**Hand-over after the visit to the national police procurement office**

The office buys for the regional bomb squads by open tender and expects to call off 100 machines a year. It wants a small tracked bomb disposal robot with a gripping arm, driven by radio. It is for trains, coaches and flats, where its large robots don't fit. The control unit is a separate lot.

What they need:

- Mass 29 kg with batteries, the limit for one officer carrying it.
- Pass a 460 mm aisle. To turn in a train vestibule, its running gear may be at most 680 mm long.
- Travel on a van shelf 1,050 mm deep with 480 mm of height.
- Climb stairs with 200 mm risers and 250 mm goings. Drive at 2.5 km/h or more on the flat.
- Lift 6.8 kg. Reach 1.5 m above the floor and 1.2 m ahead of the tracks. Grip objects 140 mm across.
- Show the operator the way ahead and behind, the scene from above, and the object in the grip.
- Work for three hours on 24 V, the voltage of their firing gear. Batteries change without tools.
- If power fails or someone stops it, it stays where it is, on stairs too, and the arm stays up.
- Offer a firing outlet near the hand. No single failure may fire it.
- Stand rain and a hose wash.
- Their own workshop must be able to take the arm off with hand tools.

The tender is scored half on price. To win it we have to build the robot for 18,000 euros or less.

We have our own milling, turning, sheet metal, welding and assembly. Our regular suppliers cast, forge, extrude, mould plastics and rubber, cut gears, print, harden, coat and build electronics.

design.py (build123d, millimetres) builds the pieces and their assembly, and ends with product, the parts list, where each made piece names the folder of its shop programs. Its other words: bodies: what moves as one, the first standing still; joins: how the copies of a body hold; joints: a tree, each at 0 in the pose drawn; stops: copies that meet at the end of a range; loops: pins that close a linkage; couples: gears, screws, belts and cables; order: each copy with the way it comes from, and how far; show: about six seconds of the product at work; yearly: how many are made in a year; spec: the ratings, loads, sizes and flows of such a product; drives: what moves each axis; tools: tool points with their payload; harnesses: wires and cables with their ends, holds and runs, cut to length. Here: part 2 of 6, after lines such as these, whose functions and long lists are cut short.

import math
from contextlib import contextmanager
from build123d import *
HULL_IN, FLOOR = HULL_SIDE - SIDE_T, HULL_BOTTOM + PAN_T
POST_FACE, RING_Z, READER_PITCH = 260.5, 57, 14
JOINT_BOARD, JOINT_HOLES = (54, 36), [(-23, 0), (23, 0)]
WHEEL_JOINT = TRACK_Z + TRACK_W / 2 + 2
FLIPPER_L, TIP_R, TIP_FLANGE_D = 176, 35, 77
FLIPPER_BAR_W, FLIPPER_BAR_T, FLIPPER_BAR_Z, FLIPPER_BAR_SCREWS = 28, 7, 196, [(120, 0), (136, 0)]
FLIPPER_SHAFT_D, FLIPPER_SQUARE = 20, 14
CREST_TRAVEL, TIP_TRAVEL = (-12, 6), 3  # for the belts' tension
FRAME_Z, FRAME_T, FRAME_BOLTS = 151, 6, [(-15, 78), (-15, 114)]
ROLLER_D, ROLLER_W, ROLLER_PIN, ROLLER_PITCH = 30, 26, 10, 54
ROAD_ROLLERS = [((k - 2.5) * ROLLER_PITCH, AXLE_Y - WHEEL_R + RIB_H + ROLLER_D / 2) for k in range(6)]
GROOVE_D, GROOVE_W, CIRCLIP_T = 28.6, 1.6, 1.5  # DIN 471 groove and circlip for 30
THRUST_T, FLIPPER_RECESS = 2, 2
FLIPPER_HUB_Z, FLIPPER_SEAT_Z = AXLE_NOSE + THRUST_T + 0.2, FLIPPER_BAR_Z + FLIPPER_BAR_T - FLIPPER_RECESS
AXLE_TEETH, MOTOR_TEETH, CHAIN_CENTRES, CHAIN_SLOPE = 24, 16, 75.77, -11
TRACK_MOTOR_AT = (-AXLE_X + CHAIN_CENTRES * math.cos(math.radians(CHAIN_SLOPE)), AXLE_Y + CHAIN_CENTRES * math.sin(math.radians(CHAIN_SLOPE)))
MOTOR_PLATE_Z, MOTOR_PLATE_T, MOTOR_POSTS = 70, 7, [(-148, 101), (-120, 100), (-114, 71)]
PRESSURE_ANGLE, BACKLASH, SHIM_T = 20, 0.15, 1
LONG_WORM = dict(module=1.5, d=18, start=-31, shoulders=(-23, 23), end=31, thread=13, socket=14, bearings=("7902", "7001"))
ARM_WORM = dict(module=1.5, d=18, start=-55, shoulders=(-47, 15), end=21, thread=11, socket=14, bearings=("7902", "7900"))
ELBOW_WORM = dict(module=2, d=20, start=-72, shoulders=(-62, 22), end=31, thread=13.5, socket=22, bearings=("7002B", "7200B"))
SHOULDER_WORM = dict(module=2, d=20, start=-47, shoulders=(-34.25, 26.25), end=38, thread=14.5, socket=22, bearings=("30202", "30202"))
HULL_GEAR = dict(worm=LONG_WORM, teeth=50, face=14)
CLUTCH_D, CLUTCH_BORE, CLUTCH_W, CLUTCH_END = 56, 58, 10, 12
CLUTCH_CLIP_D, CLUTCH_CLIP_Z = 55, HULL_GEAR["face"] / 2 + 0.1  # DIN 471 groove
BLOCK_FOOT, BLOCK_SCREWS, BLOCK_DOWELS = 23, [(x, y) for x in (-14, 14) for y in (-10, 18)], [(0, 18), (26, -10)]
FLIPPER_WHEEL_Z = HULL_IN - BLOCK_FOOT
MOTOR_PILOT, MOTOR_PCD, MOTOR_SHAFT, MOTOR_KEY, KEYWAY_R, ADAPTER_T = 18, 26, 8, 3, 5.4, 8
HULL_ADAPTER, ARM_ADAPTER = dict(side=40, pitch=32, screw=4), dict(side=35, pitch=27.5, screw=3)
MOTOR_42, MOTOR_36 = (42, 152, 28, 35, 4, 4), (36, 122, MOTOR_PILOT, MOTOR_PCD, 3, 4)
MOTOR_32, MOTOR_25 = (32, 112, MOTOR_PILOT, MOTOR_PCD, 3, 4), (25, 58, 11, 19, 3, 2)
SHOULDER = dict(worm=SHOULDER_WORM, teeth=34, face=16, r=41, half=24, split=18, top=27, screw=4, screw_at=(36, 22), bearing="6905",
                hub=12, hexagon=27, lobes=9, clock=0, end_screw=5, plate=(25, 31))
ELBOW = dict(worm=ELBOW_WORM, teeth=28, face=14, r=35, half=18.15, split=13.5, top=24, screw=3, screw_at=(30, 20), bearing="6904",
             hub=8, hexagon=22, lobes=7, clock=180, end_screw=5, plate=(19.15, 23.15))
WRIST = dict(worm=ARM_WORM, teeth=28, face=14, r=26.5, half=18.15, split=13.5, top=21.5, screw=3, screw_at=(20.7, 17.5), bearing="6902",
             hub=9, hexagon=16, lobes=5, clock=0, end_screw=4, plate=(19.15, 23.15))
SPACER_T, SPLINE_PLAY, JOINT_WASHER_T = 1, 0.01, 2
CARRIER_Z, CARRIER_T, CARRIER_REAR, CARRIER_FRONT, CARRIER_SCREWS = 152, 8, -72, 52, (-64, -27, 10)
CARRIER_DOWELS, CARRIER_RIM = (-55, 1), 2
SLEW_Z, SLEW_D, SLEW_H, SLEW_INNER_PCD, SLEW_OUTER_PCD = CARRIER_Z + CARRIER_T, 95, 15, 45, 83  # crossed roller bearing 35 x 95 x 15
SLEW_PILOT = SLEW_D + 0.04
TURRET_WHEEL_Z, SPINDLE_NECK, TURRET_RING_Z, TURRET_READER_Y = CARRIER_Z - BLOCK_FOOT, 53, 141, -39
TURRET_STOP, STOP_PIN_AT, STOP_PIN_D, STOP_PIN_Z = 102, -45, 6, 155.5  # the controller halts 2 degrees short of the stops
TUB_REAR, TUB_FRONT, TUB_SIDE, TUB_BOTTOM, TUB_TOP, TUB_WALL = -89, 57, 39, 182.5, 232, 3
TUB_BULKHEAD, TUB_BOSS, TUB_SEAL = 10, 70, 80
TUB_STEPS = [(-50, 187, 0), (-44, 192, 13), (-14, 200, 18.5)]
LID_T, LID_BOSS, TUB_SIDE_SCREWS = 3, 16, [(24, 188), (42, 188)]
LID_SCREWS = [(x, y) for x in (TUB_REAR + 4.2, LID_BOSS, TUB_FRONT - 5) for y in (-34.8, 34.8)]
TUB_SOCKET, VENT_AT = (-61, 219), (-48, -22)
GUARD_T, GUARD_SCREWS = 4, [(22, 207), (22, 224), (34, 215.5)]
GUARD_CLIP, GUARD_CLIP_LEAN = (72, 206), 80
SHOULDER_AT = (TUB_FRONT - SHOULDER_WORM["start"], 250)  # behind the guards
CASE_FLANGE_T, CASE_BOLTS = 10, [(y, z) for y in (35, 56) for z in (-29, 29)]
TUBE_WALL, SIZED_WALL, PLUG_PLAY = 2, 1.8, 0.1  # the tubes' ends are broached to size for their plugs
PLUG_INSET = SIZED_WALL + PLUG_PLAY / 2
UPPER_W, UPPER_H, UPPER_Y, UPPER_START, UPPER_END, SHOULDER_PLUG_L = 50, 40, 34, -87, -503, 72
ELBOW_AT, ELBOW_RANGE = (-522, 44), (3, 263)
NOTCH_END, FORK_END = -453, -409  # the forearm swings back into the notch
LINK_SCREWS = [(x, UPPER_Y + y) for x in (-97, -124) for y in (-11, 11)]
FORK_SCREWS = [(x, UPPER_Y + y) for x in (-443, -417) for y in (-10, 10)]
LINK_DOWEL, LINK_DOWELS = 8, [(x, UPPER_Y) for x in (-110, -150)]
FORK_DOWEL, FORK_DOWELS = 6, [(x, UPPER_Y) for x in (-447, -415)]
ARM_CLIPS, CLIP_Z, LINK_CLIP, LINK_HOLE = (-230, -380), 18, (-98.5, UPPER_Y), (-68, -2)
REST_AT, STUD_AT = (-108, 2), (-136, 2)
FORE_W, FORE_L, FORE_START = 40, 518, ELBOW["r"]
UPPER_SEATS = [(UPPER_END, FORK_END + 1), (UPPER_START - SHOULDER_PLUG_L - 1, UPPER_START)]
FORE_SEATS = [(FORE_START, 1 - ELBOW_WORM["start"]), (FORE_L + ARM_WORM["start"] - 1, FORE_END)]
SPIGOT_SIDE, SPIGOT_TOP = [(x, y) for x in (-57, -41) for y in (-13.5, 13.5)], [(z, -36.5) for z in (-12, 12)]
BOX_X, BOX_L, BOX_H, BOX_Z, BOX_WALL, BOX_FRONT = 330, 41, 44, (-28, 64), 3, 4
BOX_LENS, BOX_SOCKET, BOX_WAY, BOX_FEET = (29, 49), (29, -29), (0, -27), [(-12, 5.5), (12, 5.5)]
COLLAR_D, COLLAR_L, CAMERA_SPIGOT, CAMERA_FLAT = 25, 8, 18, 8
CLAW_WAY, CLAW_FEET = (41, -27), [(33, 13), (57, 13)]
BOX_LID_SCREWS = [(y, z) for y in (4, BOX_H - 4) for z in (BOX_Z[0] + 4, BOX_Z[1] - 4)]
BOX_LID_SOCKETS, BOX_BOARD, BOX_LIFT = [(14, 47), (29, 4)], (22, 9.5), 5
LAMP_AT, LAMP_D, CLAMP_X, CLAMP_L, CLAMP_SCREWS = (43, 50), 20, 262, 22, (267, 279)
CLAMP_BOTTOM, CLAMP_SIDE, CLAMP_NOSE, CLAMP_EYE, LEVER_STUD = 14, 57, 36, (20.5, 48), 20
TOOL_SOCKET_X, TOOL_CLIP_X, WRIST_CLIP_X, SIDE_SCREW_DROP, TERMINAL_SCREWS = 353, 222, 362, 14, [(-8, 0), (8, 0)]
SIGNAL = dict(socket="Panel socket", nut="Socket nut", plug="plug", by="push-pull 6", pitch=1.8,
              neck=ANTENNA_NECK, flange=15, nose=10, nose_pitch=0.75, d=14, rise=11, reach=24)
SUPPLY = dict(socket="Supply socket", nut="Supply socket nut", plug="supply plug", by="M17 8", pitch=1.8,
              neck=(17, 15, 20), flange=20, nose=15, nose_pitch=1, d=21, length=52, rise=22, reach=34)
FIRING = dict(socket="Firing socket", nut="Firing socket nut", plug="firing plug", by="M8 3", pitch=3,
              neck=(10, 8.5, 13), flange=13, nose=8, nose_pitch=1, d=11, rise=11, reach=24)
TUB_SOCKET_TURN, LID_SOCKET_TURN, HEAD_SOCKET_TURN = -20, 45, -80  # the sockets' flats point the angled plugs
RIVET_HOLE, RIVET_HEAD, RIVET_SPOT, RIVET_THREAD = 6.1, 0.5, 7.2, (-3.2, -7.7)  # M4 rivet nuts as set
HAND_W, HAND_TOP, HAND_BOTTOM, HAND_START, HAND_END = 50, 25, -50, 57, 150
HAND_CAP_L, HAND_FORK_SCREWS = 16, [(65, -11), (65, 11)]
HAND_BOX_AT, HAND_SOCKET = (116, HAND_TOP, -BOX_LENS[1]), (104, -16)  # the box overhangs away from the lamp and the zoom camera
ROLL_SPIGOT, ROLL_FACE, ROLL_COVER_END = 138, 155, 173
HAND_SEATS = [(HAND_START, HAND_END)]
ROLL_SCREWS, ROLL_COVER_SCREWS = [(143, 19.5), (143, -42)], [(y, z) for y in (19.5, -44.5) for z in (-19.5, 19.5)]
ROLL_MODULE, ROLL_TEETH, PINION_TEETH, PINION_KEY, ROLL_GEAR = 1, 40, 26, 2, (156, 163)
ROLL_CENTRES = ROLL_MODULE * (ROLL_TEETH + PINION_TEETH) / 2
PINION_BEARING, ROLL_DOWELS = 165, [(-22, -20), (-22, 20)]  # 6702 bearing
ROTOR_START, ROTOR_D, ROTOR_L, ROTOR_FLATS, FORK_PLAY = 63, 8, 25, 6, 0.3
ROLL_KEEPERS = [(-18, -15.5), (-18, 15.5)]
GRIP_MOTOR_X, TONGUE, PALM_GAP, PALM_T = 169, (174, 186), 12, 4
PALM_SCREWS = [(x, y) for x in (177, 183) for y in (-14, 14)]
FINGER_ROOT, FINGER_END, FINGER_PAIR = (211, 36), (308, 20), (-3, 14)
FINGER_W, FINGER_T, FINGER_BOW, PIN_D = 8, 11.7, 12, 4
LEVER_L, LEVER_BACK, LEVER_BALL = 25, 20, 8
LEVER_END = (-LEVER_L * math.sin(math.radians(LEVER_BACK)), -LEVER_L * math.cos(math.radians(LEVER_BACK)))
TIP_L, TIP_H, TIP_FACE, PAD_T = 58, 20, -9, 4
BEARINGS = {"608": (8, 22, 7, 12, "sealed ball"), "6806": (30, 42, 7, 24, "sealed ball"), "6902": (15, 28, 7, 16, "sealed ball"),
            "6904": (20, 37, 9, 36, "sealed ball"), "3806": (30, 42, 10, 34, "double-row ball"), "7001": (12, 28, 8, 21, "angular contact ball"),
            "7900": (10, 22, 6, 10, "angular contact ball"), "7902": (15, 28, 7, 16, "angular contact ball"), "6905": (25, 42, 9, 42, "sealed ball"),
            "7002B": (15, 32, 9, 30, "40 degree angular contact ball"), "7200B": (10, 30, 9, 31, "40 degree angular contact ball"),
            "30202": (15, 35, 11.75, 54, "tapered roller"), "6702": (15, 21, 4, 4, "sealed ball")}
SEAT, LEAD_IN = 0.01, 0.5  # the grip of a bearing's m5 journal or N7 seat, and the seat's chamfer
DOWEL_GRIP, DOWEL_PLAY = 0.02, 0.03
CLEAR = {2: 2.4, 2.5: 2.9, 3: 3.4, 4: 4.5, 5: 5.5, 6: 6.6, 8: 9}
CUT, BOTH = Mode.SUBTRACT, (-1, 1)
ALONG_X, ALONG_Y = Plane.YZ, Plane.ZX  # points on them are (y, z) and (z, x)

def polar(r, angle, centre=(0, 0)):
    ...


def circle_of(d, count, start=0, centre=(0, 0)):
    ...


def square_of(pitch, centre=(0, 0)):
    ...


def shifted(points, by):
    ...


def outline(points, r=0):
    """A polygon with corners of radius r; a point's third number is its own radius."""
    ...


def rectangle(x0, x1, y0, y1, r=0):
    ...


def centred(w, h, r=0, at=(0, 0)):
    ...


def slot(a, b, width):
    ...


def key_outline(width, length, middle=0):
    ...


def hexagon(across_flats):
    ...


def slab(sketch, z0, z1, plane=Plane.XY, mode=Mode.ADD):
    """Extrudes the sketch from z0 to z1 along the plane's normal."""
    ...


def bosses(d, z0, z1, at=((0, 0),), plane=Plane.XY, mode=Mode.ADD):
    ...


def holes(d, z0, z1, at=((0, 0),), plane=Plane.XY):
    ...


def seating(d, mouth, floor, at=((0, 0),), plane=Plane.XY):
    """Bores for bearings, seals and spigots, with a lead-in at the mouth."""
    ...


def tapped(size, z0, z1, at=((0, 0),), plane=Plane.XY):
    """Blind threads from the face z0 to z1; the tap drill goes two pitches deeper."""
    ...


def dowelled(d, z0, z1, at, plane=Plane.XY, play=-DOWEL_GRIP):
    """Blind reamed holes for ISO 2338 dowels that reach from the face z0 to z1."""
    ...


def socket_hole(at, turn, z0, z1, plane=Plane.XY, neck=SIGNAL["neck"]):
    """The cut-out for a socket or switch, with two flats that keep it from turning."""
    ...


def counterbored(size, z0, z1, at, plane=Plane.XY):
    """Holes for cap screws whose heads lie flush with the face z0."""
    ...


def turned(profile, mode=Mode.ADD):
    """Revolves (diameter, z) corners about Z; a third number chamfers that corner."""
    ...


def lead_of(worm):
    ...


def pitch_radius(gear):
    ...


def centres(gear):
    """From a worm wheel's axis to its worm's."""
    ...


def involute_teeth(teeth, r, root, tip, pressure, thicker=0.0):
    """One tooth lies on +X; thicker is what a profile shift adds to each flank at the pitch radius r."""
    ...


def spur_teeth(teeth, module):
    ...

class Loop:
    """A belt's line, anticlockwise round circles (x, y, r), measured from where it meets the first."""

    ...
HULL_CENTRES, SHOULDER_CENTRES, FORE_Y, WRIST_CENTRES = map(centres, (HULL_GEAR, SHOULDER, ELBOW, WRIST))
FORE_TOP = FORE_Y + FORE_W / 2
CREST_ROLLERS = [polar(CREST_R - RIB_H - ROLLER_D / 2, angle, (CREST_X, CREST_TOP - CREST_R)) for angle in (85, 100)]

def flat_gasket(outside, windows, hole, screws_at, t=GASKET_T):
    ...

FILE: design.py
def make_flipper_bar():
    """Its hub takes 28 of the shaft's square, which bears with 37 MPa when one flipper has all of the rated torque."""
    hub, seat, tip = FLIPPER_HUB_Z - FLIPPER_BAR_Z, FLIPPER_BAR_T - FLIPPER_RECESS, [(FLIPPER_L + s * TIP_TRAVEL, 0) for s in BOTH]
    with BuildPart() as bar:
        slab(slot((0, 0), (FLIPPER_L, 0), FLIPPER_BAR_W), 0, FLIPPER_BAR_T)
        bosses(FLIPPER_BAR_W, hub, 0)
        slab(centred(FLIPPER_SQUARE, FLIPPER_SQUARE), hub, FLIPPER_BAR_T, mode=CUT)
        holes(21, seat, FLIPPER_BAR_T)
        slab(slot(*tip, CLEAR[6]), 0, FLIPPER_BAR_T, mode=CUT)
        slab(slot(*tip, 12.5), seat, FLIPPER_BAR_T, mode=CUT)
        holes(4, 0, FLIPPER_BAR_T, FLIPPER_BAR_SCREWS)  # for accessories
    return bar.part


def make_tip_axle():
    start, face = 6.2, FLIPPER_BAR_Z - WHEEL_JOINT
    with BuildPart() as axle:
        turned([(0, start), (7.98, start, 0.3), (7.98, 20), (12, 20), (12, 24), (22, 24, 0.5), (22, face, 0.5), (0, face)])  # two 608 bearings
        tapped(4, start, start + 6.5)
        tapped(6, face, face - 9.7)
    return axle.part


def square_end(side, z0, z1):
    """Four flats on a shaft's end, and the thread for its end screw."""
    with BuildSketch(mode=Mode.PRIVATE) as waste:
        Rectangle(3 * side, 3 * side)
        Rectangle(side - 0.04, side - 0.04, mode=CUT)
    slab(waste.sketch, z0, z1, mode=CUT)
    tapped(5, z1, z1 - math.copysign(11, z1))


def make_flipper_shaft():
    end, d = FLIPPER_SEAT_Z - 0.2, FLIPPER_SHAFT_D - 0.04
    with BuildPart() as shaft:
        half = [(d, FLIPPER_HUB_Z - 1.4), (d - 1, FLIPPER_HUB_Z - 0.1), (d - 1, end, 0.8), (0, end)]  # the cone leads into the O-ring
        turned([(p[0], -p[1], *p[2:]) for p in half[::-1]] + half)
        for s in BOTH:
            square_end(FLIPPER_SQUARE, s * FLIPPER_HUB_Z, s * end)
        slab(key_outline(6, 18, FLIPPER_WHEEL_Z - 3), 6.5, 11, ALONG_X, CUT)  # DIN 6885 key 6 x 6 x 18
    return shaft.part


def clutch_seat(z, way):
    """Corners of a slipping wheel's seat: a shoulder, two lands beside the tolerance ring's groove, and the circlip's groove."""
    half, land, groove = HULL_GEAR["face"] / 2, CLUTCH_BORE - 0.06, CLUTCH_W / 2 + 0.1
    corners = [(CLUTCH_BORE + 4, -half - 1.5), (CLUTCH_BORE + 4, -half), (land, -half), (land, -groove), (CLUTCH_D, -groove), (CLUTCH_D, groove),
               (land, groove), (land, CLUTCH_CLIP_Z), (CLUTCH_CLIP_D, CLUTCH_CLIP_Z), (CLUTCH_CLIP_D, CLUTCH_CLIP_Z + 2.15),
               (land, CLUTCH_CLIP_Z + 2.15), (land, CLUTCH_END, 0.5)]
    return [(p[0], z + way * p[1], *p[2:]) for p in corners]


def make_clutch_hub():
    seat = clutch_seat(0, 1)
    with BuildPart() as hub:
        turned([(FLIPPER_SHAFT_D, -17, 0.5), (34, -17, 0.5), (34, seat[0][1]), *seat, (FLIPPER_SHAFT_D, CLUTCH_END, 0.5)])
        slab(rectangle(0, 12.8, -3, 3), -17, CLUTCH_END, mode=CUT)
        holes(5, 0, 17, [(-12, 0)], ALONG_Y)
    return hub.part


def make_track_frame():
    x, (front, rear) = FRAME_BOLTS[0][0], CREST_ROLLERS
    head = [(front[0] + 10, front[1] + 13), (rear[0] - 9, rear[1] + 13), (rear[0] - 9, 148)]
    with BuildPart() as frame:
        slab(outline([(-143, 23), (143, 23), (143, 38), (x + 16, 43, 12), (x + 16, 128, 20), *head, (x - 16, 112, 20), (x - 16, 43, 12), (-143, 38)], 5), 0, FRAME_T)
        holes(CLEAR[8], 0, FRAME_T, FRAME_BOLTS)
        holes(CLEAR[5], 0, FRAME_T, ROAD_ROLLERS)
        for at in CREST_ROLLERS:
            slab(slot(*[(at[0], at[1] + up) for up in CREST_TRAVEL], CLEAR[5]), 0, FRAME_T, mode=CUT)  # these rollers slide up to tension the track
    return frame.part


def make_track_roller():
    """It runs dry on a stainless sleeve. A track's eight rollers drag 9 N, of the 128 N that it pulls."""
    bore, width = ROLLER_PIN + 0.2, ROLLER_W - 0.4
    with BuildPart() as roller:
        turned([(bore, 0, 0.5), (ROLLER_D, 0, 1.5), (ROLLER_D, width, 1.5), (bore, width, 0.5)])
    return roller.part


def make_motor_plate():
    with BuildPart() as plate:
        slab(outline([(-171, 48), (-124, 48), (-103, 64), (-110, 108), (-171, 108)], 8), 0, MOTOR_PLATE_T)
        seating(MOTOR_42[2] + 0.1, 0, MOTOR_PLATE_T, [TRACK_MOTOR_AT])
        holes(CLEAR[4], 0, MOTOR_PLATE_T, circle_of(MOTOR_42[3], 4, 0, TRACK_MOTOR_AT))
        for post in MOTOR_POSTS:
            slab(slot(polar(-1.5, CHAIN_SLOPE, post), polar(1.5, CHAIN_SLOPE, post), CLEAR[5]), 0, MOTOR_PLATE_T, mode=CUT)  # tensions the chain
    return plate.part


# ======== Worm drives


def worm(size):
    """Single start, right hand; the motor's keyed shaft enters at the start. Only the thread is hardened."""
    # The flanks are polished, not ground
    module, r, lead, flank = size["module"], size["d"] / 2, lead_of(size), math.tan(math.radians(PRESSURE_ANGLE))
    start, shoulders, end, thread, socket = (size[name] for name in ("start", "shoulders", "end", "thread", "socket"))
    outer, root, run_out = r + module, r - 1.25 * module, thread + 4 * module
    (near, far), neck = (BEARINGS[number][0] for number in size["bearings"]), 2 * root - 0.25
    collar = [(neck, run_out), (far + 3, run_out), (far + 3, shoulders[1])] if far > neck else [(neck, shoulders[1])]
    gap = [(q, s * (lead / 4 + (q - r) * flank)) for q, s in ((root, -1), (outer + 0.3, -1), (outer + 0.3, 1), (root, 1))]
    with BuildPart(mode=Mode.PRIVATE) as groove:
        sweep(Plane.XZ * outline(gap), Edge.make_helix(lead, lead, r), is_frenet=True)
    with BuildPart() as shaft:
        bosses(2 * outer, -thread, thread)
        for k in range(-4, 4):
            add(Pos(0, 0, k * lead) * groove.part, mode=CUT)
        turned([(0, start), (near + SEAT, start, 0.3), (near + SEAT, shoulders[0]), (near + 3, shoulders[0]), (near + 3, -run_out), (neck, -run_out),
                *collar, (far + SEAT, shoulders[1]), (far + SEAT, end, 0.3), (0, end)])
        holes(MOTOR_SHAFT, start, start + socket + 2)
        holes(MOTOR_SHAFT - 0.2, start, start + socket + 3.5)
        slab(rectangle(0, KEYWAY_R, -MOTOR_KEY / 2, MOTOR_KEY / 2), start, start + socket - 0.5, mode=CUT)  # DIN 6885 key 3 x 3
        holes(MOTOR_KEY + 0.5, 0, outer, [(0, start + socket - 0.2)], ALONG_X)  # the broach runs out here
    return shaft.part


def make_long_worm():
    return worm(LONG_WORM)


def make_arm_worm():
    return worm(ARM_WORM)


def make_elbow_worm():
    return worm(ELBOW_WORM)


def make_shoulder_worm():
    return worm(SHOULDER_WORM)


def worm_teeth(gear):
    """Throated teeth, which wrap round the worm and touch it along a line."""
    module, worm_r, r, sections = gear["worm"]["module"], gear["worm"]["d"] / 2, pitch_radius(gear), []
    for z in (-gear["face"] / 2, 0, gear["face"] / 2):
        wrap = math.asin(z / worm_r)
        pressure = math.atan(math.tan(math.radians(PRESSURE_ANGLE)) * math.cos(wrap))
        root, tip = r + worm_r - math.sqrt((worm_r + 1.25 * module) ** 2 - z ** 2), r + (1.4 if z else 1) * module
        thicker = 0.9 * worm_r * (1 - math.cos(wrap)) * math.tan(pressure)  # a little crowned
        sections.append(Pos(0, 0, z) * Rot(0, 0, math.degrees(wrap) / gear["teeth"]) * involute_teeth(gear["teeth"], r, root, tip, pressure, thicker))
    loft(sections)


def make_hull_worm_wheel():
    half = HULL_GEAR["face"] / 2
    with BuildPart() as wheel:
        worm_teeth(HULL_GEAR)
        turned([(0, -half), (CLUTCH_BORE + 1, -half), (CLUTCH_BORE, 0.5 - half), (CLUTCH_BORE, half - 0.5), (CLUTCH_BORE + 1, half), (0, half)], CUT)
    return wheel.part


def joint_wheel(joint):
    with BuildPart() as wheel:
        worm_teeth(joint)
        bosses(joint["hexagon"] + 10, SPACER_T - joint["hub"], joint["hub"] - SPACER_T)
        slab(hexagon(joint["hexagon"]), -joint["hub"], joint["hub"], mode=CUT)
    return wheel.part


def make_shoulder_wheel():
    return joint_wheel(SHOULDER)


def make_elbow_wheel():
    return joint_wheel(ELBOW)


def make_arm_wheel():
    return joint_wheel(WRIST)


def collar_of(joint):
    return round(1.12 * joint["hexagon"])


def make_wheel_spacer(joint):
    """One on each side holds the wheel in the worm's plane, and takes its thrust to the bearing's inner ring only."""
    return make_ring(BEARINGS[joint["bearing"]][0] + 0.1, collar_of(joint), SPACER_T)


def spline(joint, under=0.0):
    """Round lobes and gaps of one radius, which pass through the shaft's bearings."""
    step = 90 / joint["lobes"]
    pitch = (BEARINGS[joint["bearing"]][0] / 2 - 0.4) / (1 + math.sin(math.radians(step)))
    r, arcs = pitch * math.sin(math.radians(step)), []
    for k in range(2 * joint["lobes"]):
        out, middle = (-1) ** k, 2 * step * k
        angles = (middle - 90 - step, middle + 90 - 90 * out, middle + 90 + step)
        arcs.append(Edge.make_three_point_arc(*[polar(r - out * under, angle, polar(pitch, middle)) for angle in angles]))
    return Face(Wire(arcs))


def spline_blanks(joint):
    """Diameter, start and end of the shaft's two ends as turned."""
    shoulder, end = joint["plate"][0] - 0.2, joint["plate"][1] - 0.2
    return [(BEARINGS[joint["bearing"]][0] - 0.6, *sorted((s * shoulder, s * end))) for s in BOTH]


def joint_shaft(joint):
    """A plate slides onto the spline at each end, and one screw draws it against the shoulder. At rated torque the lobes bear 60 MPa at most."""
    d, hub, collar = BEARINGS[joint["bearing"]][0] + SEAT, joint["hub"] - SPACER_T, collar_of(joint)
    shoulder, (blank, start, end) = joint["plate"][0], spline_blanks(joint)[1]
    with BuildSketch() as flats:
        Circle(collar)
        add(hexagon(joint["hexagon"] - 0.04), mode=CUT)
    with BuildSketch() as gaps:
        Circle(collar)
        add(spline(joint, SPLINE_PLAY), mode=CUT)
    with BuildPart() as shaft:
        half = [(collar, hub), (d, hub), (d, start - 0.6), (blank, start), (blank, end), (0, end)]
        turned([(p[0], -p[1]) for p in half[::-1]] + half)
        slab(flats.sketch, -hub, hub, mode=CUT)
        for s in BOTH:
            slab(gaps.sketch, s * shoulder, s * end, mode=CUT)
            tapped(joint["end_screw"], s * end, s * (end - 3.1 * joint["end_screw"]))
    return shaft.part


def make_shoulder_shaft():
    return joint_shaft(SHOULDER)


def make_elbow_shaft():
    return joint_shaft(ELBOW)


def make_arm_shaft():
    return joint_shaft(WRIST)


def worm_bore(gear):
    """The seats of the worm's two bearings, bored from the motor's side."""
    size, at = gear["worm"], [(centres(gear), 0)]
    near, far = (BEARINGS[number][1] for number in size["bearings"])
    seating(near, size["start"], size["shoulders"][0], at, ALONG_X)
    holes(far, size["start"], size["end"], at, ALONG_X)
    holes(far - 5, size["start"], size["end"] + 1, at, ALONG_X)


def make_worm_block():
    y, start, end = HULL_CENTRES, LONG_WORM["start"], LONG_WORM["end"] + 4
    with BuildPart() as block:
        slab(outline([(start, y - 20), (-17, y - 20), (-13, y - 16.5, 9), (end, y - 16.5), (end, y + 16), (22, y + 24), (start, y + 24)]), -20, BLOCK_FOOT)
        worm_bore(HULL_GEAR)
        slab(rectangle(-11, 11, start, 0), y - 20, y - 16.5, ALONG_Y, CUT)
        slab(centred(22, 54, 3.5), y - 20, y - 9, ALONG_Y, CUT)  # the wheel's window
        tapped(4, start, start + 9, square_of(HULL_ADAPTER["pitch"], (y, 0)), ALONG_X)
        tapped(5, BLOCK_FOOT, BLOCK_FOOT - 8.2, shifted(BLOCK_SCREWS, (0, y)))
        dowelled(4, BLOCK_FOOT, BLOCK_FOOT - 6, shifted(BLOCK_DOWELS, (0, y)))
    return block.part


def motor_adapter(side, pitch, screw):
    """The motor lies on z = 0; the other face shuts the worm's bearings in."""
    with BuildPart() as adapter:
        slab(centred(side, side, 3), 0, ADAPTER_T)
        seating(MOTOR_PILOT + 0.1, 0, ADAPTER_T)
        counterbored(3, ADAPTER_T, 0, circle_of(MOTOR_PCD, 4))
        holes(CLEAR[screw], 0, ADAPTER_T, square_of(pitch))
    return adapter.part


def make_hull_motor_adapter():
    return motor_adapter(**HULL_ADAPTER)


def make_arm_motor_adapter():
    return motor_adapter(**ARM_ADAPTER)


def cover_screws(joint):
    """Four round the shaft, so that each takes a quarter of the wheel's thrust."""
    x, y = joint["screw_at"]
    return [(i * x, k * y) for i in BOTH for k in BOTH]


def cover_outline(joint):
    (x, y), ear, rim = joint["screw_at"], joint["screw"] + 1, (0, 0, joint["r"])
    with BuildSketch(mode=Mode.PRIVATE) as sketch:
        add(Loop([rim, (-x, -y, ear), rim, (x, -y, ear)]).face(0))
        add(rectangle(-joint["r"], x + ear, 0, joint["top"]))
        add(rectangle(-joint["r"], joint["r"], joint["top"], 2 * joint["r"]), mode=CUT)
    return sketch.sketch


def wheel_room(joint):
    """The wheel's pocket, the far bearing's seat and the cover's threads."""
    seat, width = BEARINGS[joint["bearing"]][1:3]
    holes(2 * joint["r"] - 6 + 2 * LEAD_IN + 0.4, joint["split"], joint["half"])
    seating(2 * joint["r"] - 6, joint["split"], 0.5 - joint["hub"])
    seating(seat - SEAT, 0.5 - joint["hub"], -joint["hub"] - width)
    holes(seat - 4, -joint["half"], 0)
    tapped(joint["screw"], joint["split"], joint["split"] - 1.8 * joint["screw"], cover_screws(joint))


def case_bores(joint):
    """The seats of the worm's bearings, the shaft's bearing and the cover."""
    return [BEARINGS[number][1] for number in joint["worm"]["bearings"]] + [BEARINGS[joint["bearing"]][1] - SEAT, 2 * joint["r"] - 6]


def gear_cover(joint):
    seat, width = BEARINGS[joint["bearing"]][1:3]
    with BuildPart() as cover:
        slab(cover_outline(joint), joint["split"], joint["half"])
        slab(centred(0.6, 2 * joint["r"], 0, (-joint["r"], 0)), joint["split"], joint["half"], mode=CUT)  # clear of the case's spigot or flange
        bosses(2 * joint["r"] - 6.04, joint["split"] - 2, joint["half"])
        bosses(seat + 3, joint["hub"], joint["half"])
        seating(seat - SEAT, joint["hub"], joint["hub"] + width)
        holes(seat - 4, 0, joint["half"])
        counterbored(joint["screw"], joint["half"], joint["split"], cover_screws(joint))
    return cover.part


def make_shoulder_cover():
    return gear_cover(SHOULDER)


def make_elbow_gear_cover():
    return gear_cover(ELBOW)


def make_arm_gear_cover():
    return gear_cover(WRIST)


def make_shoulder_case():
    """Drawn with the worm above the wheel; it stands on the turret the other way up."""
    start, end, wall = SHOULDER_WORM["start"], SHOULDER_WORM["end"] + 4, BEARINGS["30202"][1] / 2 + 3
    face, foot, ledge = start + CASE_FLANGE_T, SHOULDER_CENTRES + wall, SHOULDER["top"] + 0.5
    with BuildPart() as case:
        slab(cover_outline(SHOULDER), -SHOULDER["half"], SHOULDER["split"])
        slab(outline([(start, 14), (-SHOULDER["r"], -SHOULDER["screw_at"][1]), (SHOULDER["r"], 0), (end, ledge), (start, ledge)]), -SHOULDER["half"], SHOULDER["split"])
        slab(outline([(ledge, -wall), (foot, -wall, 14), (foot, wall, 14), (ledge, wall)]), start, end, ALONG_X)
        slab(rectangle(ledge, foot, -36, 36), start, face, ALONG_X)
        wheel_room(SHOULDER)
        worm_bore(SHOULDER)
        holes(CLEAR[6], start, face, CASE_BOLTS, ALONG_X)
    return case.part


def forearm_case(joint, nose, end):
    """A gear case whose square spigot plugs into the forearm; nose is the half width round the worm."""
    y, half, split, start, ledge = centres(joint), joint["half"], joint["split"], joint["worm"]["start"], joint["top"] + 0.5
    slab(cover_outline(joint), -half, split)
    slab(rectangle(0, ledge, -nose, split), -joint["r"], end, ALONG_X)
    slab(outline([(ledge, -nose), (y + nose, -nose, 12), (y + nose, nose, 12), (ledge, nose)]), -joint["r"], end, ALONG_X)
    slab(centred(2 * half, 2 * half, 2.5, (y, 0)), start, -joint["r"], ALONG_X)
    wheel_room(joint)
    worm_bore(joint)
    tapped(3, start, start + 7, square_of(ARM_ADAPTER["pitch"], (y, 0)), ALONG_X)


def make_elbow_gear_case():
    half = ELBOW["half"]
    with BuildPart() as case:
        forearm_case(ELBOW, half, ELBOW["r"])
        for s in BOTH:
            tapped(4, s * half, s * (half - 7), shifted(SPIGOT_SIDE, (0, FORE_Y)))
    return case.part


def make_arm_gear_case():  # the wrist's
    half = WRIST["half"]
    with BuildPart() as case:
        forearm_case(WRIST, WRIST["split"], WRIST["r"])
        for s in BOTH:
            tapped(4, WRIST_CENTRES + s * half, WRIST_CENTRES + s * (half - 7.3), SPIGOT_TOP, ALONG_Y)
    return case.part


# ======== Turret: X forward, Y left, Z up


def make_turret_carrier():
    ends = [[polar(STOP_PIN_D / 2, angle + s * 90, polar(r, angle)) for r in (20, 60)] for s in BOTH for angle in [STOP_PIN_AT + s * TURRET_STOP]]
    with BuildSketch() as swing:
        Circle(35)
        add(outline([*ends[0], polar(60, STOP_PIN_AT + 180), *ends[1][::-1]]), mode=CUT)
        fillet([swing.vertices().sort_by_distance((*end[1], 0))[0] for end in ends], 2.6)
        Circle(SPINDLE_NECK / 2 + 1)
    with BuildPart() as carrier:
        slab(outline([(CARRIER_REAR, -HULL_IN), (17, -HULL_IN), (17, -56, 9), (CARRIER_FRONT, -30, 20), (CARRIER_FRONT, 40, 20), (22, HULL_IN),
                      (CARRIER_REAR, HULL_IN)]), 0, CARRIER_T)
        bosses(SLEW_D + 4, 0, CARRIER_T + CARRIER_RIM)
        seating(SLEW_PILOT, CARRIER_T + CARRIER_RIM, CARRIER_T)
        slab(swing.sketch, 0, CARRIER_T, mode=CUT)  # the stop pin swings from end to end of it
        holes(72, CARRIER_T - 1, CARRIER_T)  # clears the bearing's inner ring
        holes(4, 0, CARRIER_T, circle_of(SLEW_OUTER_PCD, 8))
        counterbored(5, CARRIER_T, 0, shifted(BLOCK_SCREWS, (0, HULL_CENTRES)))
        holes(4 - DOWEL_GRIP, 0, CARRIER_T, shifted(BLOCK_DOWELS, (0, HULL_CENTRES)))
        holes(3, 0, CARRIER_T, [(s * READER_PITCH / 2, TURRET_READER_Y) for s in BOTH])
        slab(rectangle(-56, -4, -87, -56, 9), 0, CARRIER_T, mode=CUT)
        slab(rectangle(-58, -28, 50, 87, 9), 0, CARRIER_T, mode=CUT)
        for s in BOTH:
            tapped(4, s * HULL_IN, s * (HULL_IN - 10), [(CARRIER_T / 2, x) for x in CARRIER_SCREWS], ALONG_Y)
            dowelled(4, s * HULL_IN, s * (HULL_IN - 12), [(CARRIER_T / 2, x) for x in CARRIER_DOWELS], ALONG_Y)
    return carrier.part


def make_turret_spindle():
    seat, bottom = clutch_seat(TURRET_WHEEL_Z, -1), TURRET_WHEEL_Z - CLUTCH_END
    with BuildPart() as spindle:
        turned([(30, bottom, 1.5), *seat[::-1], (CLUTCH_D, seat[0][1]), (CLUTCH_D, TURRET_RING_Z), (SPINDLE_NECK - 0.04, TURRET_RING_Z),
                (SPINDLE_NECK - 0.04, SLEW_Z, 0.5), (34.96, SLEW_Z), (34.96, SLEW_Z + 4, 0.5), (30, SLEW_Z + 4, 0.5)])
        counterbored(4, bottom, SLEW_Z, circle_of(SLEW_INNER_PCD, 8, 22.5))
        holes(STOP_PIN_D - DOWEL_GRIP, 0, SPINDLE_NECK, [(0, STOP_PIN_Z)], ALONG_X)
    return spindle.part


def tub_outline():
    return rectangle(TUB_REAR, TUB_FRONT, -TUB_SIDE, TUB_SIDE, 2)


def tub_room():
    inside, rear, bulkhead = TUB_SIDE - TUB_WALL, TUB_REAR + TUB_WALL, TUB_FRONT - TUB_BULKHEAD
    half = [(bulkhead, inside), (LID_BOSS + 10, inside), (LID_BOSS + 2.5, inside - 5.5, 3), (LID_BOSS - 2.5, inside - 5.5, 3), (LID_BOSS - 10, inside), (rear, inside, 14)]
    return outline([(p[0], -p[1], *p[2:]) for p in half[::-1]] + half, 8.5)


def tub_step(start, clear):
    """The room behind a step of the floor, and the motor's trough through it, whose corners are relieved at the front wall."""
    inside, bulkhead, r = TUB_SIDE - TUB_WALL, TUB_FRONT - TUB_BULKHEAD, 6.5
    trough = [(bulkhead, clear + r - 1), (bulkhead - 10, clear + r - 1), (bulkhead - 17, clear), (start, clear, 3)] if clear else []
    half = trough + [(start, inside), (TUB_REAR + TUB_WALL, inside, 14)]
    return outline([(p[0], -p[1], *p[2:]) for p in half[::-1]] + half, r)


def make_turret_housing():
    motor_z, seat, floor = SHOULDER_AT[1] - SHOULDER_CENTRES, SLEW_Z + SLEW_H, TUB_BOTTOM + TUB_WALL
    inside, bulkhead, bolts = TUB_SIDE - TUB_WALL, TUB_FRONT - TUB_BULKHEAD, [(z, SHOULDER_AT[1] - y) for y, z in CASE_BOLTS]
    with BuildPart() as tub:
        slab(tub_outline(), TUB_BOTTOM, TUB_TOP)
        bosses(TUB_BOSS, seat + 0.6, TUB_BOTTOM)  # the deck's seal runs here
        bosses(58, seat, TUB_BOTTOM)
        bosses(34.96, seat - 3, TUB_BOTTOM)
        slab(tub_room(), TUB_STEPS[-1][1], TUB_TOP, mode=CUT)
        for (start, top, clear), below in zip(TUB_STEPS, [floor] + [step[1] for step in TUB_STEPS]):
            slab(tub_step(start, clear), below, top, mode=CUT)
        holes(30, seat - 3, floor)
        slab(centred(58, 58, 28), floor - 4.5, TUB_TOP, mode=CUT)  # the screw heads and the wires lie under the motor
        holes(CLEAR[4], seat, floor, circle_of(SLEW_INNER_PCD, 8, 22.5))
        holes(MOTOR_PILOT + 0.1, bulkhead, TUB_FRONT, [(0, motor_z)], ALONG_X)
        counterbored(3, TUB_FRONT, bulkhead, circle_of(MOTOR_PCD, 4, 0, (0, motor_z)), ALONG_X)
        tapped(6, TUB_FRONT, bulkhead - 2, bolts[2:], ALONG_X)
        holes(6, bulkhead - 3, TUB_FRONT, bolts[:2], ALONG_X)
        tapped(3, TUB_TOP, TUB_TOP - 7, LID_SCREWS)
        for s, size in zip(BOTH, (SUPPLY, FIRING)):
            socket_hole(TUB_SOCKET[::-1], 90 - TUB_SOCKET_TURN, s * inside, s * TUB_SIDE, ALONG_Y, size["neck"])
            holes(3, s * (inside - 6), s * TUB_SIDE, [p[::-1] for p in GUARD_SCREWS], ALONG_Y)
        tapped(5, -TUB_SIDE, 11.5 - TUB_SIDE, [p[::-1] for p in TUB_SIDE_SCREWS], ALONG_Y)  # for accessories
    return tub.part

def make_turret_gasket():
    return flat_gasket(tub_outline(), [tub_room()], CLEAR[3], LID_SCREWS)


def make_turret_lid():
    with BuildPart() as lid:
        slab(tub_outline(), 0, LID_T)
        holes(CLEAR[3], 0, LID_T, LID_SCREWS)
        holes(12, 0, LID_T, [VENT_AT])  # M12 x 1
    return lid.part


def make_shoulder_guard():
    with BuildPart() as guard:
        slab(outline([(15, 200), (110, 200), (110, 248, 12), (15, 248)], 3), 0, GUARD_T)
        holes(CLEAR[3], 0, GUARD_T, GUARD_SCREWS)
        holes(4, 0, GUARD_T, [GUARD_CLIP])
    return guard.part


# ======== Arm


def splined_hole(joint, t, centre=(0, 0)):
    slab(Pos(*centre) * Rot(0, 0, joint["clock"]) * spline(joint), 0, t, mode=CUT)


def make_shoulder_link():
    t, top, end = SHOULDER["plate"][1] - SHOULDER["plate"][0], UPPER_Y + UPPER_H / 2 - 0.5, UPPER_START - SHOULDER_PLUG_L
    with BuildPart() as link:
        slab(outline([(0, 16, 0), (-40, 14, 20), (UPPER_START, 23, 8), (UPPER_START, top), (end, top), (end, 24), (-134, 17, 10), (-118, -7), (-50, -12, 15), (0, -17, 0)], 4), 0, t)
        bosses(38, 0, t)
        splined_hole(SHOULDER, t)
        holes(CLEAR[6], 0, t, LINK_SCREWS)
        holes(LINK_DOWEL + DOWEL_PLAY, 0, t, LINK_DOWELS)
        holes(4, 0, t, [LINK_CLIP, LINK_HOLE])
    return link.part


def tube(width, y0, y1, seats, roof=SIZED_WALL):
    """It runs from the first of its plugs' seats to the last; roof is the upper and lower wall there."""
    x0, x1 = seats[0][0], seats[-1][1]
    slab(rectangle(y0, y1, -width / 2, width / 2), x0, x1, ALONG_X)
    slab(rectangle(y0 + TUBE_WALL, y1 - TUBE_WALL, TUBE_WALL - width / 2, width / 2 - TUBE_WALL), x0, x1, ALONG_X, CUT)
    for seat in seats:
        slab(rectangle(y0 + roof, y1 - roof, SIZED_WALL - width / 2, width / 2 - SIZED_WALL), *seat, ALONG_X, CUT)


def make_upper_arm_tube():
    top = UPPER_Y + UPPER_H / 2
    with BuildPart() as arm:
        tube(UPPER_W, top - UPPER_H, top, UPPER_SEATS, TUBE_WALL)
        holes(CLEAR[6], -UPPER_W / 2, UPPER_W / 2, LINK_SCREWS)
        holes(CLEAR[5], -UPPER_W / 2, UPPER_W / 2, FORK_SCREWS)
        holes(LINK_DOWEL + DOWEL_PLAY, -UPPER_W / 2, UPPER_W / 2, LINK_DOWELS)
        holes(FORK_DOWEL + DOWEL_PLAY, -UPPER_W / 2, UPPER_W / 2, FORK_DOWELS)
        slab(rectangle(TUBE_WALL - UPPER_W / 2, UPPER_W / 2 - TUBE_WALL, ELBOW_AT[0], NOTCH_END, 4.5), top - UPPER_H, top, ALONG_Y, CUT)
        holes(RIVET_HOLE, top - TUBE_WALL, top, [(s * CLIP_Z, x) for s in BOTH for x in ARM_CLIPS] + [STUD_AT[::-1], REST_AT[::-1]], ALONG_Y)
    return arm.part


def tube_plug(x0, x1, half, size, screws, dowel, pins):
    """Shuts the tube's end at x0 and takes the cross screws and dowels; a window between them saves weight."""
    high = UPPER_H / 2 - TUBE_WALL - 0.4  # only the side walls bear
    with BuildPart() as plug:
        slab(rectangle(-half, half, min(x0, x1), max(x0, x1), 1), UPPER_Y - high, UPPER_Y + high, ALONG_Y)
        slab(rectangle(9 - half, half - 9, min(x0, x1) + 3, max(x0, x1) - 3, 6.5), UPPER_Y - high, UPPER_Y + high, ALONG_Y, CUT)
        holes(size, -half, half, screws)
        holes(dowel - DOWEL_GRIP, -half, half, pins)
    return plug.part


def make_shoulder_plug():
    return tube_plug(UPPER_START, UPPER_START - SHOULDER_PLUG_L, UPPER_W / 2 - PLUG_INSET, 6, LINK_SCREWS, LINK_DOWEL, LINK_DOWELS)


def make_elbow_plug():
    return tube_plug(NOTCH_END, FORK_END, ELBOW["plate"][0], 5, FORK_SCREWS, FORK_DOWEL, FORK_DOWELS)


def fork_plate(joint, points, pivot, screws, pins=()):
    t = joint["plate"][1] - joint["plate"][0]
    with BuildPart() as plate:
        slab(outline(points), 0, t)
        bosses(40, 0, t, [pivot])
        splined_hole(joint, t, pivot)
        holes(CLEAR[5], 0, t, screws)
        if pins:
            holes(FORK_DOWEL + DOWEL_PLAY, 0, t, pins)
    return plate.part


def make_elbow_plate():
    (x, y), low, high = ELBOW_AT, UPPER_Y - 17.5, UPPER_Y + 17.5
    return fork_plate(ELBOW, [(x - 8, y - 17), (UPPER_END, low, 20), (FORK_END, low, 3), (FORK_END, high, 3), (x, high)], ELBOW_AT, FORK_SCREWS, FORK_DOWELS)


def make_wrist_plate():
    end = HAND_START + HAND_CAP_L
    return fork_plate(WRIST, [(0, -17.5), (end, -17.5, 2), (end, 17.5, 2), (0, 17.5)], (0, 0), HAND_FORK_SCREWS)


def make_forearm_tube():
    half = FORE_W / 2
    with BuildPart() as arm:
        tube(FORE_W, FORE_Y - half, FORE_TOP, FORE_SEATS)
        holes(CLEAR[4], -half, half, [(-x, FORE_Y + y) for x, y in SPIGOT_SIDE])
        holes(CLEAR[4], FORE_Y - half, FORE_TOP, shifted(SPIGOT_TOP, (0, FORE_L)), ALONG_Y)
        holes(RIVET_HOLE, FORE_TOP - TUBE_WALL, FORE_TOP, shifted(BOX_FEET, (0, BOX_X)) + [(SIDE_SCREW_DROP, WRIST_CLIP_X)], ALONG_Y)
        holes(20, FORE_TOP - TUBE_WALL, FORE_TOP, shifted([BOX_WAY], (0, BOX_X)), ALONG_Y)
        holes(RIVET_HOLE, half - TUBE_WALL, half, [(x, FORE_Y - SIDE_SCREW_DROP) for x in CLAMP_SCREWS])
        holes(RIVET_HOLE, -half, TUBE_WALL - half, shifted(TERMINAL_SCREWS, (TOOL_SOCKET_X, FORE_Y + SIDE_SCREW_DROP)) + [(TOOL_CLIP_X, FORE_Y - 6)])
    return arm.part


def box_outline():
    return rectangle(0, BOX_H, *BOX_Z, 4)


def box_room():
    return rectangle(BOX_WALL, BOX_H - BOX_WALL, BOX_Z[0] + BOX_WALL, BOX_Z[1] - BOX_WALL, 10)


def camera_box(wire_way, feet):
    """Holds a camera and a joint driver. Its front face is x = 0. A set screw in the collar bears on the camera's flat, which levels the picture."""
    (left, reach), (right, _) = feet
    slab(box_outline(), -BOX_L, 0, ALONG_X)
    slab(rectangle(0, 4, left - 6, right + 6), 0, reach + 5.5, ALONG_X)
    bosses(COLLAR_D, 0, COLLAR_L, [BOX_LENS], ALONG_X)
    slab(box_room(), -BOX_L, -BOX_FRONT, ALONG_X, CUT)
    posts = [(BOX_BOARD[0] + y, BOX_BOARD[1] + x) for x, y in JOINT_HOLES]
    bosses(6.5, -BOX_FRONT - BOX_LIFT, -BOX_FRONT, posts, ALONG_X)
    tapped(3, -BOX_FRONT - BOX_LIFT, -BOX_FRONT + 0.4, posts, ALONG_X)
    tapped(2.5, -BOX_L, 6 - BOX_L, BOX_LID_SCREWS, ALONG_X)
    seating(CAMERA_SPIGOT, COLLAR_L, -BOX_FRONT, [BOX_LENS], ALONG_X)
    holes(4, BOX_LENS[1], BOX_Z[1], [(COLLAR_L / 2, BOX_LENS[0])])
    holes(19, 0, BOX_WALL, [wire_way], ALONG_Y)
    holes(CLEAR[4], 0, 4, feet, ALONG_Y)
    holes(RIVET_SPOT, 0, RIVET_HEAD, feet, ALONG_Y)


def make_camera_box():
    with BuildPart() as box:
        camera_box(BOX_WAY, BOX_FEET)
        socket_hole(BOX_SOCKET, 90, 0, BOX_WALL, ALONG_Y)
    return box.part


def make_claw_box():
    with BuildPart() as box:
        camera_box(CLAW_WAY, CLAW_FEET)
    return box.part


def make_box_gasket():
    return flat_gasket(box_outline(), [box_room()], CLEAR[2.5], BOX_LID_SCREWS)


def box_lid(sockets):
    with BuildPart() as lid:
        slab(box_outline(), 0, LID_T)
        holes(CLEAR[2.5], 0, LID_T, BOX_LID_SCREWS)
        for at, size in zip(sockets, (SUPPLY, SIGNAL)):
            socket_hole(at, LID_SOCKET_TURN, 0, LID_T, neck=size["neck"])
    return lid.part


def make_forearm_box_lid():
    return box_lid(BOX_LID_SOCKETS)


def make_claw_box_lid():
    return box_lid([])


def make_lamp_clamp():
    """Its section is drawn as (height, distance from the forearm's middle). The block under the lamp takes the lever and the lanyard ring."""
    (y, z), wall, feet = LAMP_AT, FORE_W / 2, [(x - CLAMP_X, FORE_Y - SIDE_SCREW_DROP) for x in CLAMP_SCREWS]
    with BuildPart() as clamp:
        slab(outline([(FORE_Y - 19, wall), (FORE_Y + 6, wall), (FORE_Y + 6, wall + 10, 6), (y + 13, z - 5), (y, CLAMP_SIDE + 6), (y - 15, CLAMP_SIDE, 6),
                      (CLAMP_BOTTOM, CLAMP_SIDE, 1), (CLAMP_BOTTOM, wall + 14, 3)]), 0, CLAMP_L)
        slab(rectangle(CLAMP_BOTTOM, y - 16, wall + 19, CLAMP_SIDE, 1), CLAMP_L, CLAMP_NOSE)
        bosses(LAMP_D + 10, 0, CLAMP_L, [LAMP_AT])
        fillet(clamp.edges().filter_by(Axis.Z).sort_by_distance((y - 12, CLAMP_SIDE + 1, CLAMP_L / 2))[0], 4)
        seating(LAMP_D + 0.1, CLAMP_L, 0, [LAMP_AT])
        holes(CLEAR[4], wall, CLAMP_SIDE, feet, ALONG_Y)
        holes(RIVET_SPOT, wall, wall + RIVET_HEAD, feet, ALONG_Y)
        holes(5, CLAMP_BOTTOM, y, [(z, CLAMP_L / 2)], ALONG_X)
        tapped(4, CLAMP_NOSE, CLAMP_NOSE - 10, [CLAMP_EYE])
    return clamp.part


# ======== Hand and claw


def hand_outline(inset, r):
    return rectangle(HAND_BOTTOM + inset, HAND_TOP - inset, inset - HAND_W / 2, HAND_W / 2 - inset, r)


def make_hand_tube():
    box = (HAND_BOX_AT[2], HAND_BOX_AT[0])
    with BuildPart() as hand:
        tube(HAND_W, HAND_BOTTOM, HAND_TOP, HAND_SEATS)
        holes(CLEAR[5], -HAND_W / 2, HAND_W / 2, HAND_FORK_SCREWS)
        holes(CLEAR[3], -HAND_W / 2, HAND_W / 2, ROLL_SCREWS)
        holes(RIVET_HOLE, HAND_TOP - TUBE_WALL, HAND_TOP, shifted(CLAW_FEET, box), ALONG_Y)
        holes(24, HAND_TOP - TUBE_WALL, HAND_TOP, shifted([CLAW_WAY], (box[0] + 4, box[1])), ALONG_Y)  # the grip motor's tabs are soldered through it
        socket_hole(HAND_SOCKET, 0, 0, HAND_W / 2)
    return hand.part


def make_hand_cap():
    end, cheek = HAND_START + HAND_CAP_L, WRIST["plate"][0]
    with BuildPart() as cap:
        slab(hand_outline(PLUG_INSET, 1), HAND_START, end, ALONG_X)
        for s in BOTH:
            slab(rectangle(HAND_START, end, -17.7, 17.7), s * cheek, s * HAND_W, mode=CUT)
            tapped(5, s * cheek, s * (cheek - 11.5), HAND_FORK_SCREWS)
        slab(rectangle(HAND_BOTTOM + 5, -20, -20, 20, 5), HAND_START + 2, end, ALONG_X, CUT)
        holes(12.6, end - 13, end, plane=ALONG_X)  # capsule slip ring
        tapped(3, end, end - 7, [(0, s * 10) for s in BOTH], ALONG_X)
    return cap.part


def make_roll_housing():
    motor = (-ROLL_CENTRES, 0)
    with BuildPart() as housing:
        slab(hand_outline(PLUG_INSET, 1), ROLL_SPIGOT, HAND_END, ALONG_X)
        slab(hand_outline(0, 1), HAND_END, ROLL_FACE, ALONG_X)
        seating(42 - SEAT, ROLL_SPIGOT, ROLL_SPIGOT + 10, plane=ALONG_X)  # 3806 bearing
        holes(38, ROLL_SPIGOT, ROLL_FACE, plane=ALONG_X)
        holes(MOTOR_25[2] + 0.1, ROLL_SPIGOT, ROLL_FACE, [motor], ALONG_X)
        counterbored(3, ROLL_FACE, ROLL_SPIGOT, circle_of(MOTOR_25[3], 2, 90, motor), ALONG_X)
        tapped(3, ROLL_FACE, ROLL_FACE - 6, ROLL_COVER_SCREWS, ALONG_X)
        dowelled(3, ROLL_FACE, ROLL_FACE - 6, ROLL_DOWELS, ALONG_X)
        tapped(3, ROLL_SPIGOT, ROLL_SPIGOT + 7, ROLL_KEEPERS, ALONG_X)
        for s in BOTH:
            tapped(3, s * (HAND_W / 2 - PLUG_INSET), s * (HAND_W / 2 - 9), ROLL_SCREWS)
    return housing.part


def make_roll_cover():
    seat, width = BEARINGS["6702"][1:3]
    with BuildPart() as cover:
        slab(hand_outline(0, 1), ROLL_FACE, ROLL_COVER_END, ALONG_X)
        holes(ROLL_TEETH + 4, ROLL_FACE, ROLL_GEAR[1] + 1, plane=ALONG_X)
        holes(PINION_TEETH + 3.5, ROLL_FACE, ROLL_GEAR[1] + 1, [(-ROLL_CENTRES, 0)], ALONG_X)
        seating(seat - SEAT, ROLL_GEAR[1] + 1, PINION_BEARING + width, [(-ROLL_CENTRES, 0)], ALONG_X)
        holes(seat - 2, ROLL_FACE, ROLL_COVER_END - 3, [(-ROLL_CENTRES, 0)], ALONG_X)
        dowelled(3, ROLL_FACE, ROLL_FACE + 4, ROLL_DOWELS, ALONG_X, DOWEL_PLAY)
        holes(42, ROLL_FACE, ROLL_COVER_END - 2, plane=ALONG_X)  # 35 x 42 x 4 seal
        holes(36, ROLL_FACE, ROLL_COVER_END, plane=ALONG_X)
        counterbored(3, ROLL_COVER_END, ROLL_FACE, ROLL_COVER_SCREWS, ALONG_X)
    return cover.part


def make_roll_spindle():
    """Z along the claw, X across the fingers. The grip motor lies in its bore, the palm plates on its tongue."""
    start, clip, (neck, end) = ROLL_SPIGOT - 5, ROLL_SPIGOT, TONGUE
    with BuildPart() as spindle:
        slab(spur_teeth(ROLL_TEETH, ROLL_MODULE), *ROLL_GEAR)
        turned([(0, start), (30, start, 0.5), (30, clip - GROOVE_W), (GROOVE_D, clip - GROOVE_W), (GROOVE_D, clip), (30, clip), (30, clip + 10), (33, clip + 10),
                (33, ROLL_GEAR[0]), (35, ROLL_GEAR[0]), (35, end, 0.5), (0, end)])
        holes(MOTOR_25[0] + 0.4, start, GRIP_MOTOR_X)
        holes(MOTOR_25[2] + 0.1, start, GRIP_MOTOR_X + 2.5)
        holes(9.5, start, end)
        holes(CLEAR[3], GRIP_MOTOR_X, end, circle_of(MOTOR_25[3], 2))
        for s in BOTH:
            slab(centred(40, 20, 0, (0, s * (PALM_GAP / 2 + 10))), neck, end, mode=CUT)
        holes(3, -PALM_GAP / 2, PALM_GAP / 2, PALM_SCREWS, ALONG_Y)
    return spindle.part


def make_roll_pinion():
    """Its hub runs in a bearing in the dowelled cover, which takes three quarters of the teeth's 309 N."""
    (bore, _, width), face, shoulder = BEARINGS["6702"][:3], ROLL_GEAR[1] - ROLL_GEAR[0], PINION_BEARING - ROLL_GEAR[0]
    end = shoulder + width
    with BuildPart() as pinion:
        slab(spur_teeth(PINION_TEETH, ROLL_MODULE), 0, face)
        turned([(0, face), (bore + 1.6, face), (bore + 1.6, shoulder), (bore + SEAT, shoulder), (bore + SEAT, end, 0.3), (0, end)])
        holes(MOTOR_SHAFT, 0, end)
        slab(rectangle(0, (MOTOR_SHAFT + PINION_KEY) / 2, -PINION_KEY / 2, PINION_KEY / 2), 0, end, mode=CUT)
    return pinion.part


def make_slip_ring_fork():
    """A cap on the grip motor's back, which is z = 0. Its slot turns the slip ring's rotor by two flats, and leaves it free to stand off centre."""
    with BuildPart() as fork:
        turned([(0, -3.5), (MOTOR_25[0], -3.5, 0.5), (MOTOR_25[0], 6), (MOTOR_25[0] - 2.8, 6, 0.3), (MOTOR_25[0] - 2.8, 0), (0, 0)])
        half = ROTOR_FLATS / 2 + FORK_PLAY
        slab(outline([(-3.5, -half - 0.6), (-2.9, -half), (0, -half), (0, half), (-2.9, half), (-3.5, half + 0.6)]), -MOTOR_25[0], MOTOR_25[0], ALONG_Y, CUT)
    return fork.part


FINGER_PIVOTS = [FINGER_ROOT, *shifted([FINGER_ROOT], FINGER_PAIR)]


def palm_plate(pivot_hole):
    half = [(TONGUE[0] + 0.3, 20, 8), (184, 44, 30), (204, 60, 9), (219, 54, 7), (220, 28, 12), (234, 15, 8)]
    with BuildPart() as palm:
        slab(outline(half + [(x, -y, r) for x, y, r in half[::-1]]), 0, PALM_T)
        for s in BOTH:
            slab(slot((189, s * 27), (197, s * 40), 7), 0, PALM_T, mode=CUT)
            holes(pivot_hole, 0, PALM_T, [(x, s * y) for x, y in FINGER_PIVOTS])
        holes(CLEAR[3], 0, PALM_T, PALM_SCREWS)
    return palm.part


def make_upper_palm_plate():
    return palm_plate(PIN_D)


def make_lower_palm_plate():
    return palm_plate(3)


def finger(lever):
    """A curved link from its root pin to the fingertip; the inner one has a lever that the crosshead moves."""
    end = (FINGER_END[0] - FINGER_ROOT[0], FINGER_END[1] - FINGER_ROOT[1])
    with BuildPart() as link:
        with BuildSketch() as plan:
            with BuildLine(mode=Mode.PRIVATE):
                bow = SagittaArc((0, 0), end, FINGER_BOW)
            SlotArc(bow, FINGER_W)
            if lever:
                add(Rot(0, 0, -LEVER_BACK) * outline([(-4.2, 0), (-2.4, -LEVER_L), (2.4, -LEVER_L), (4.2, 0)]))
                with Locations(LEVER_END):
                    Circle(LEVER_BALL / 2)
                fillet(plan.vertices().sort_by_distance((3, -4, 0))[0], 5)
        extrude(amount=FINGER_T / 2, both=True)
        holes(PIN_D, -FINGER_T / 2, FINGER_T / 2, [(0, 0), end])
    return link.part


def make_inner_finger():
    return finger(True)


def make_outer_finger():
    return finger(False)


def make_crosshead():
    with BuildPart() as nut:
        slab(centred(18, 30, 2), -FINGER_T / 2, FINGER_T / 2)
        for s in BOTH:
            slab(slot((0, s * 10.5), (0, s * 20), LEVER_BALL + 0.1), -FINGER_T / 2, FINGER_T / 2, mode=CUT)
        holes(8, -9, 9, plane=ALONG_X)
    return nut.part


def fingertip(up):
    with BuildPart() as tip:
        with BuildSketch() as plan:
            with BuildLine():
                Polyline((6, 19), (-9, 20), (-7, -5), (9, TIP_FACE), (TIP_L, TIP_FACE), (TIP_L, 3))
                SagittaArc((TIP_L, 3), (6, 19), 3.5)
            make_face()
            fillet(plan.vertices(), 1.5)
        extrude(amount=TIP_H / 2, both=True)
        slab(rectangle(-12, 7, -12, 22), -PALM_GAP / 2, PALM_GAP / 2, mode=CUT)
        holes(PIN_D, 0, up * TIP_H / 2, [(0, 0), FINGER_PAIR])
        holes(3, -up * TIP_H / 2, 0, [(0, 0), FINGER_PAIR])
        holes(3.5, -TIP_H / 2, TIP_H / 2, [(15, 4)])  # pin hole and socket for claw tools
        holes(3.5, TIP_L - 12, TIP_L, [(-3, 0)], ALONG_X)
        for s in BOTH:
            slab(rectangle(TIP_L - 2, TIP_L, TIP_FACE, 6), s * 3.5, s * 8, mode=CUT)  # grooves that catch a wire
    return tip.part


def make_left_fingertip():
    return fingertip(1)


def make_right_fingertip():
    return fingertip(-1)


def make_grip_pad():
    with BuildPart() as pad:
        slab(rectangle(10, TIP_L - 1, 1 - TIP_H / 2, TIP_H / 2 - 1, 2), 0, PAD_T)
    return pad.part
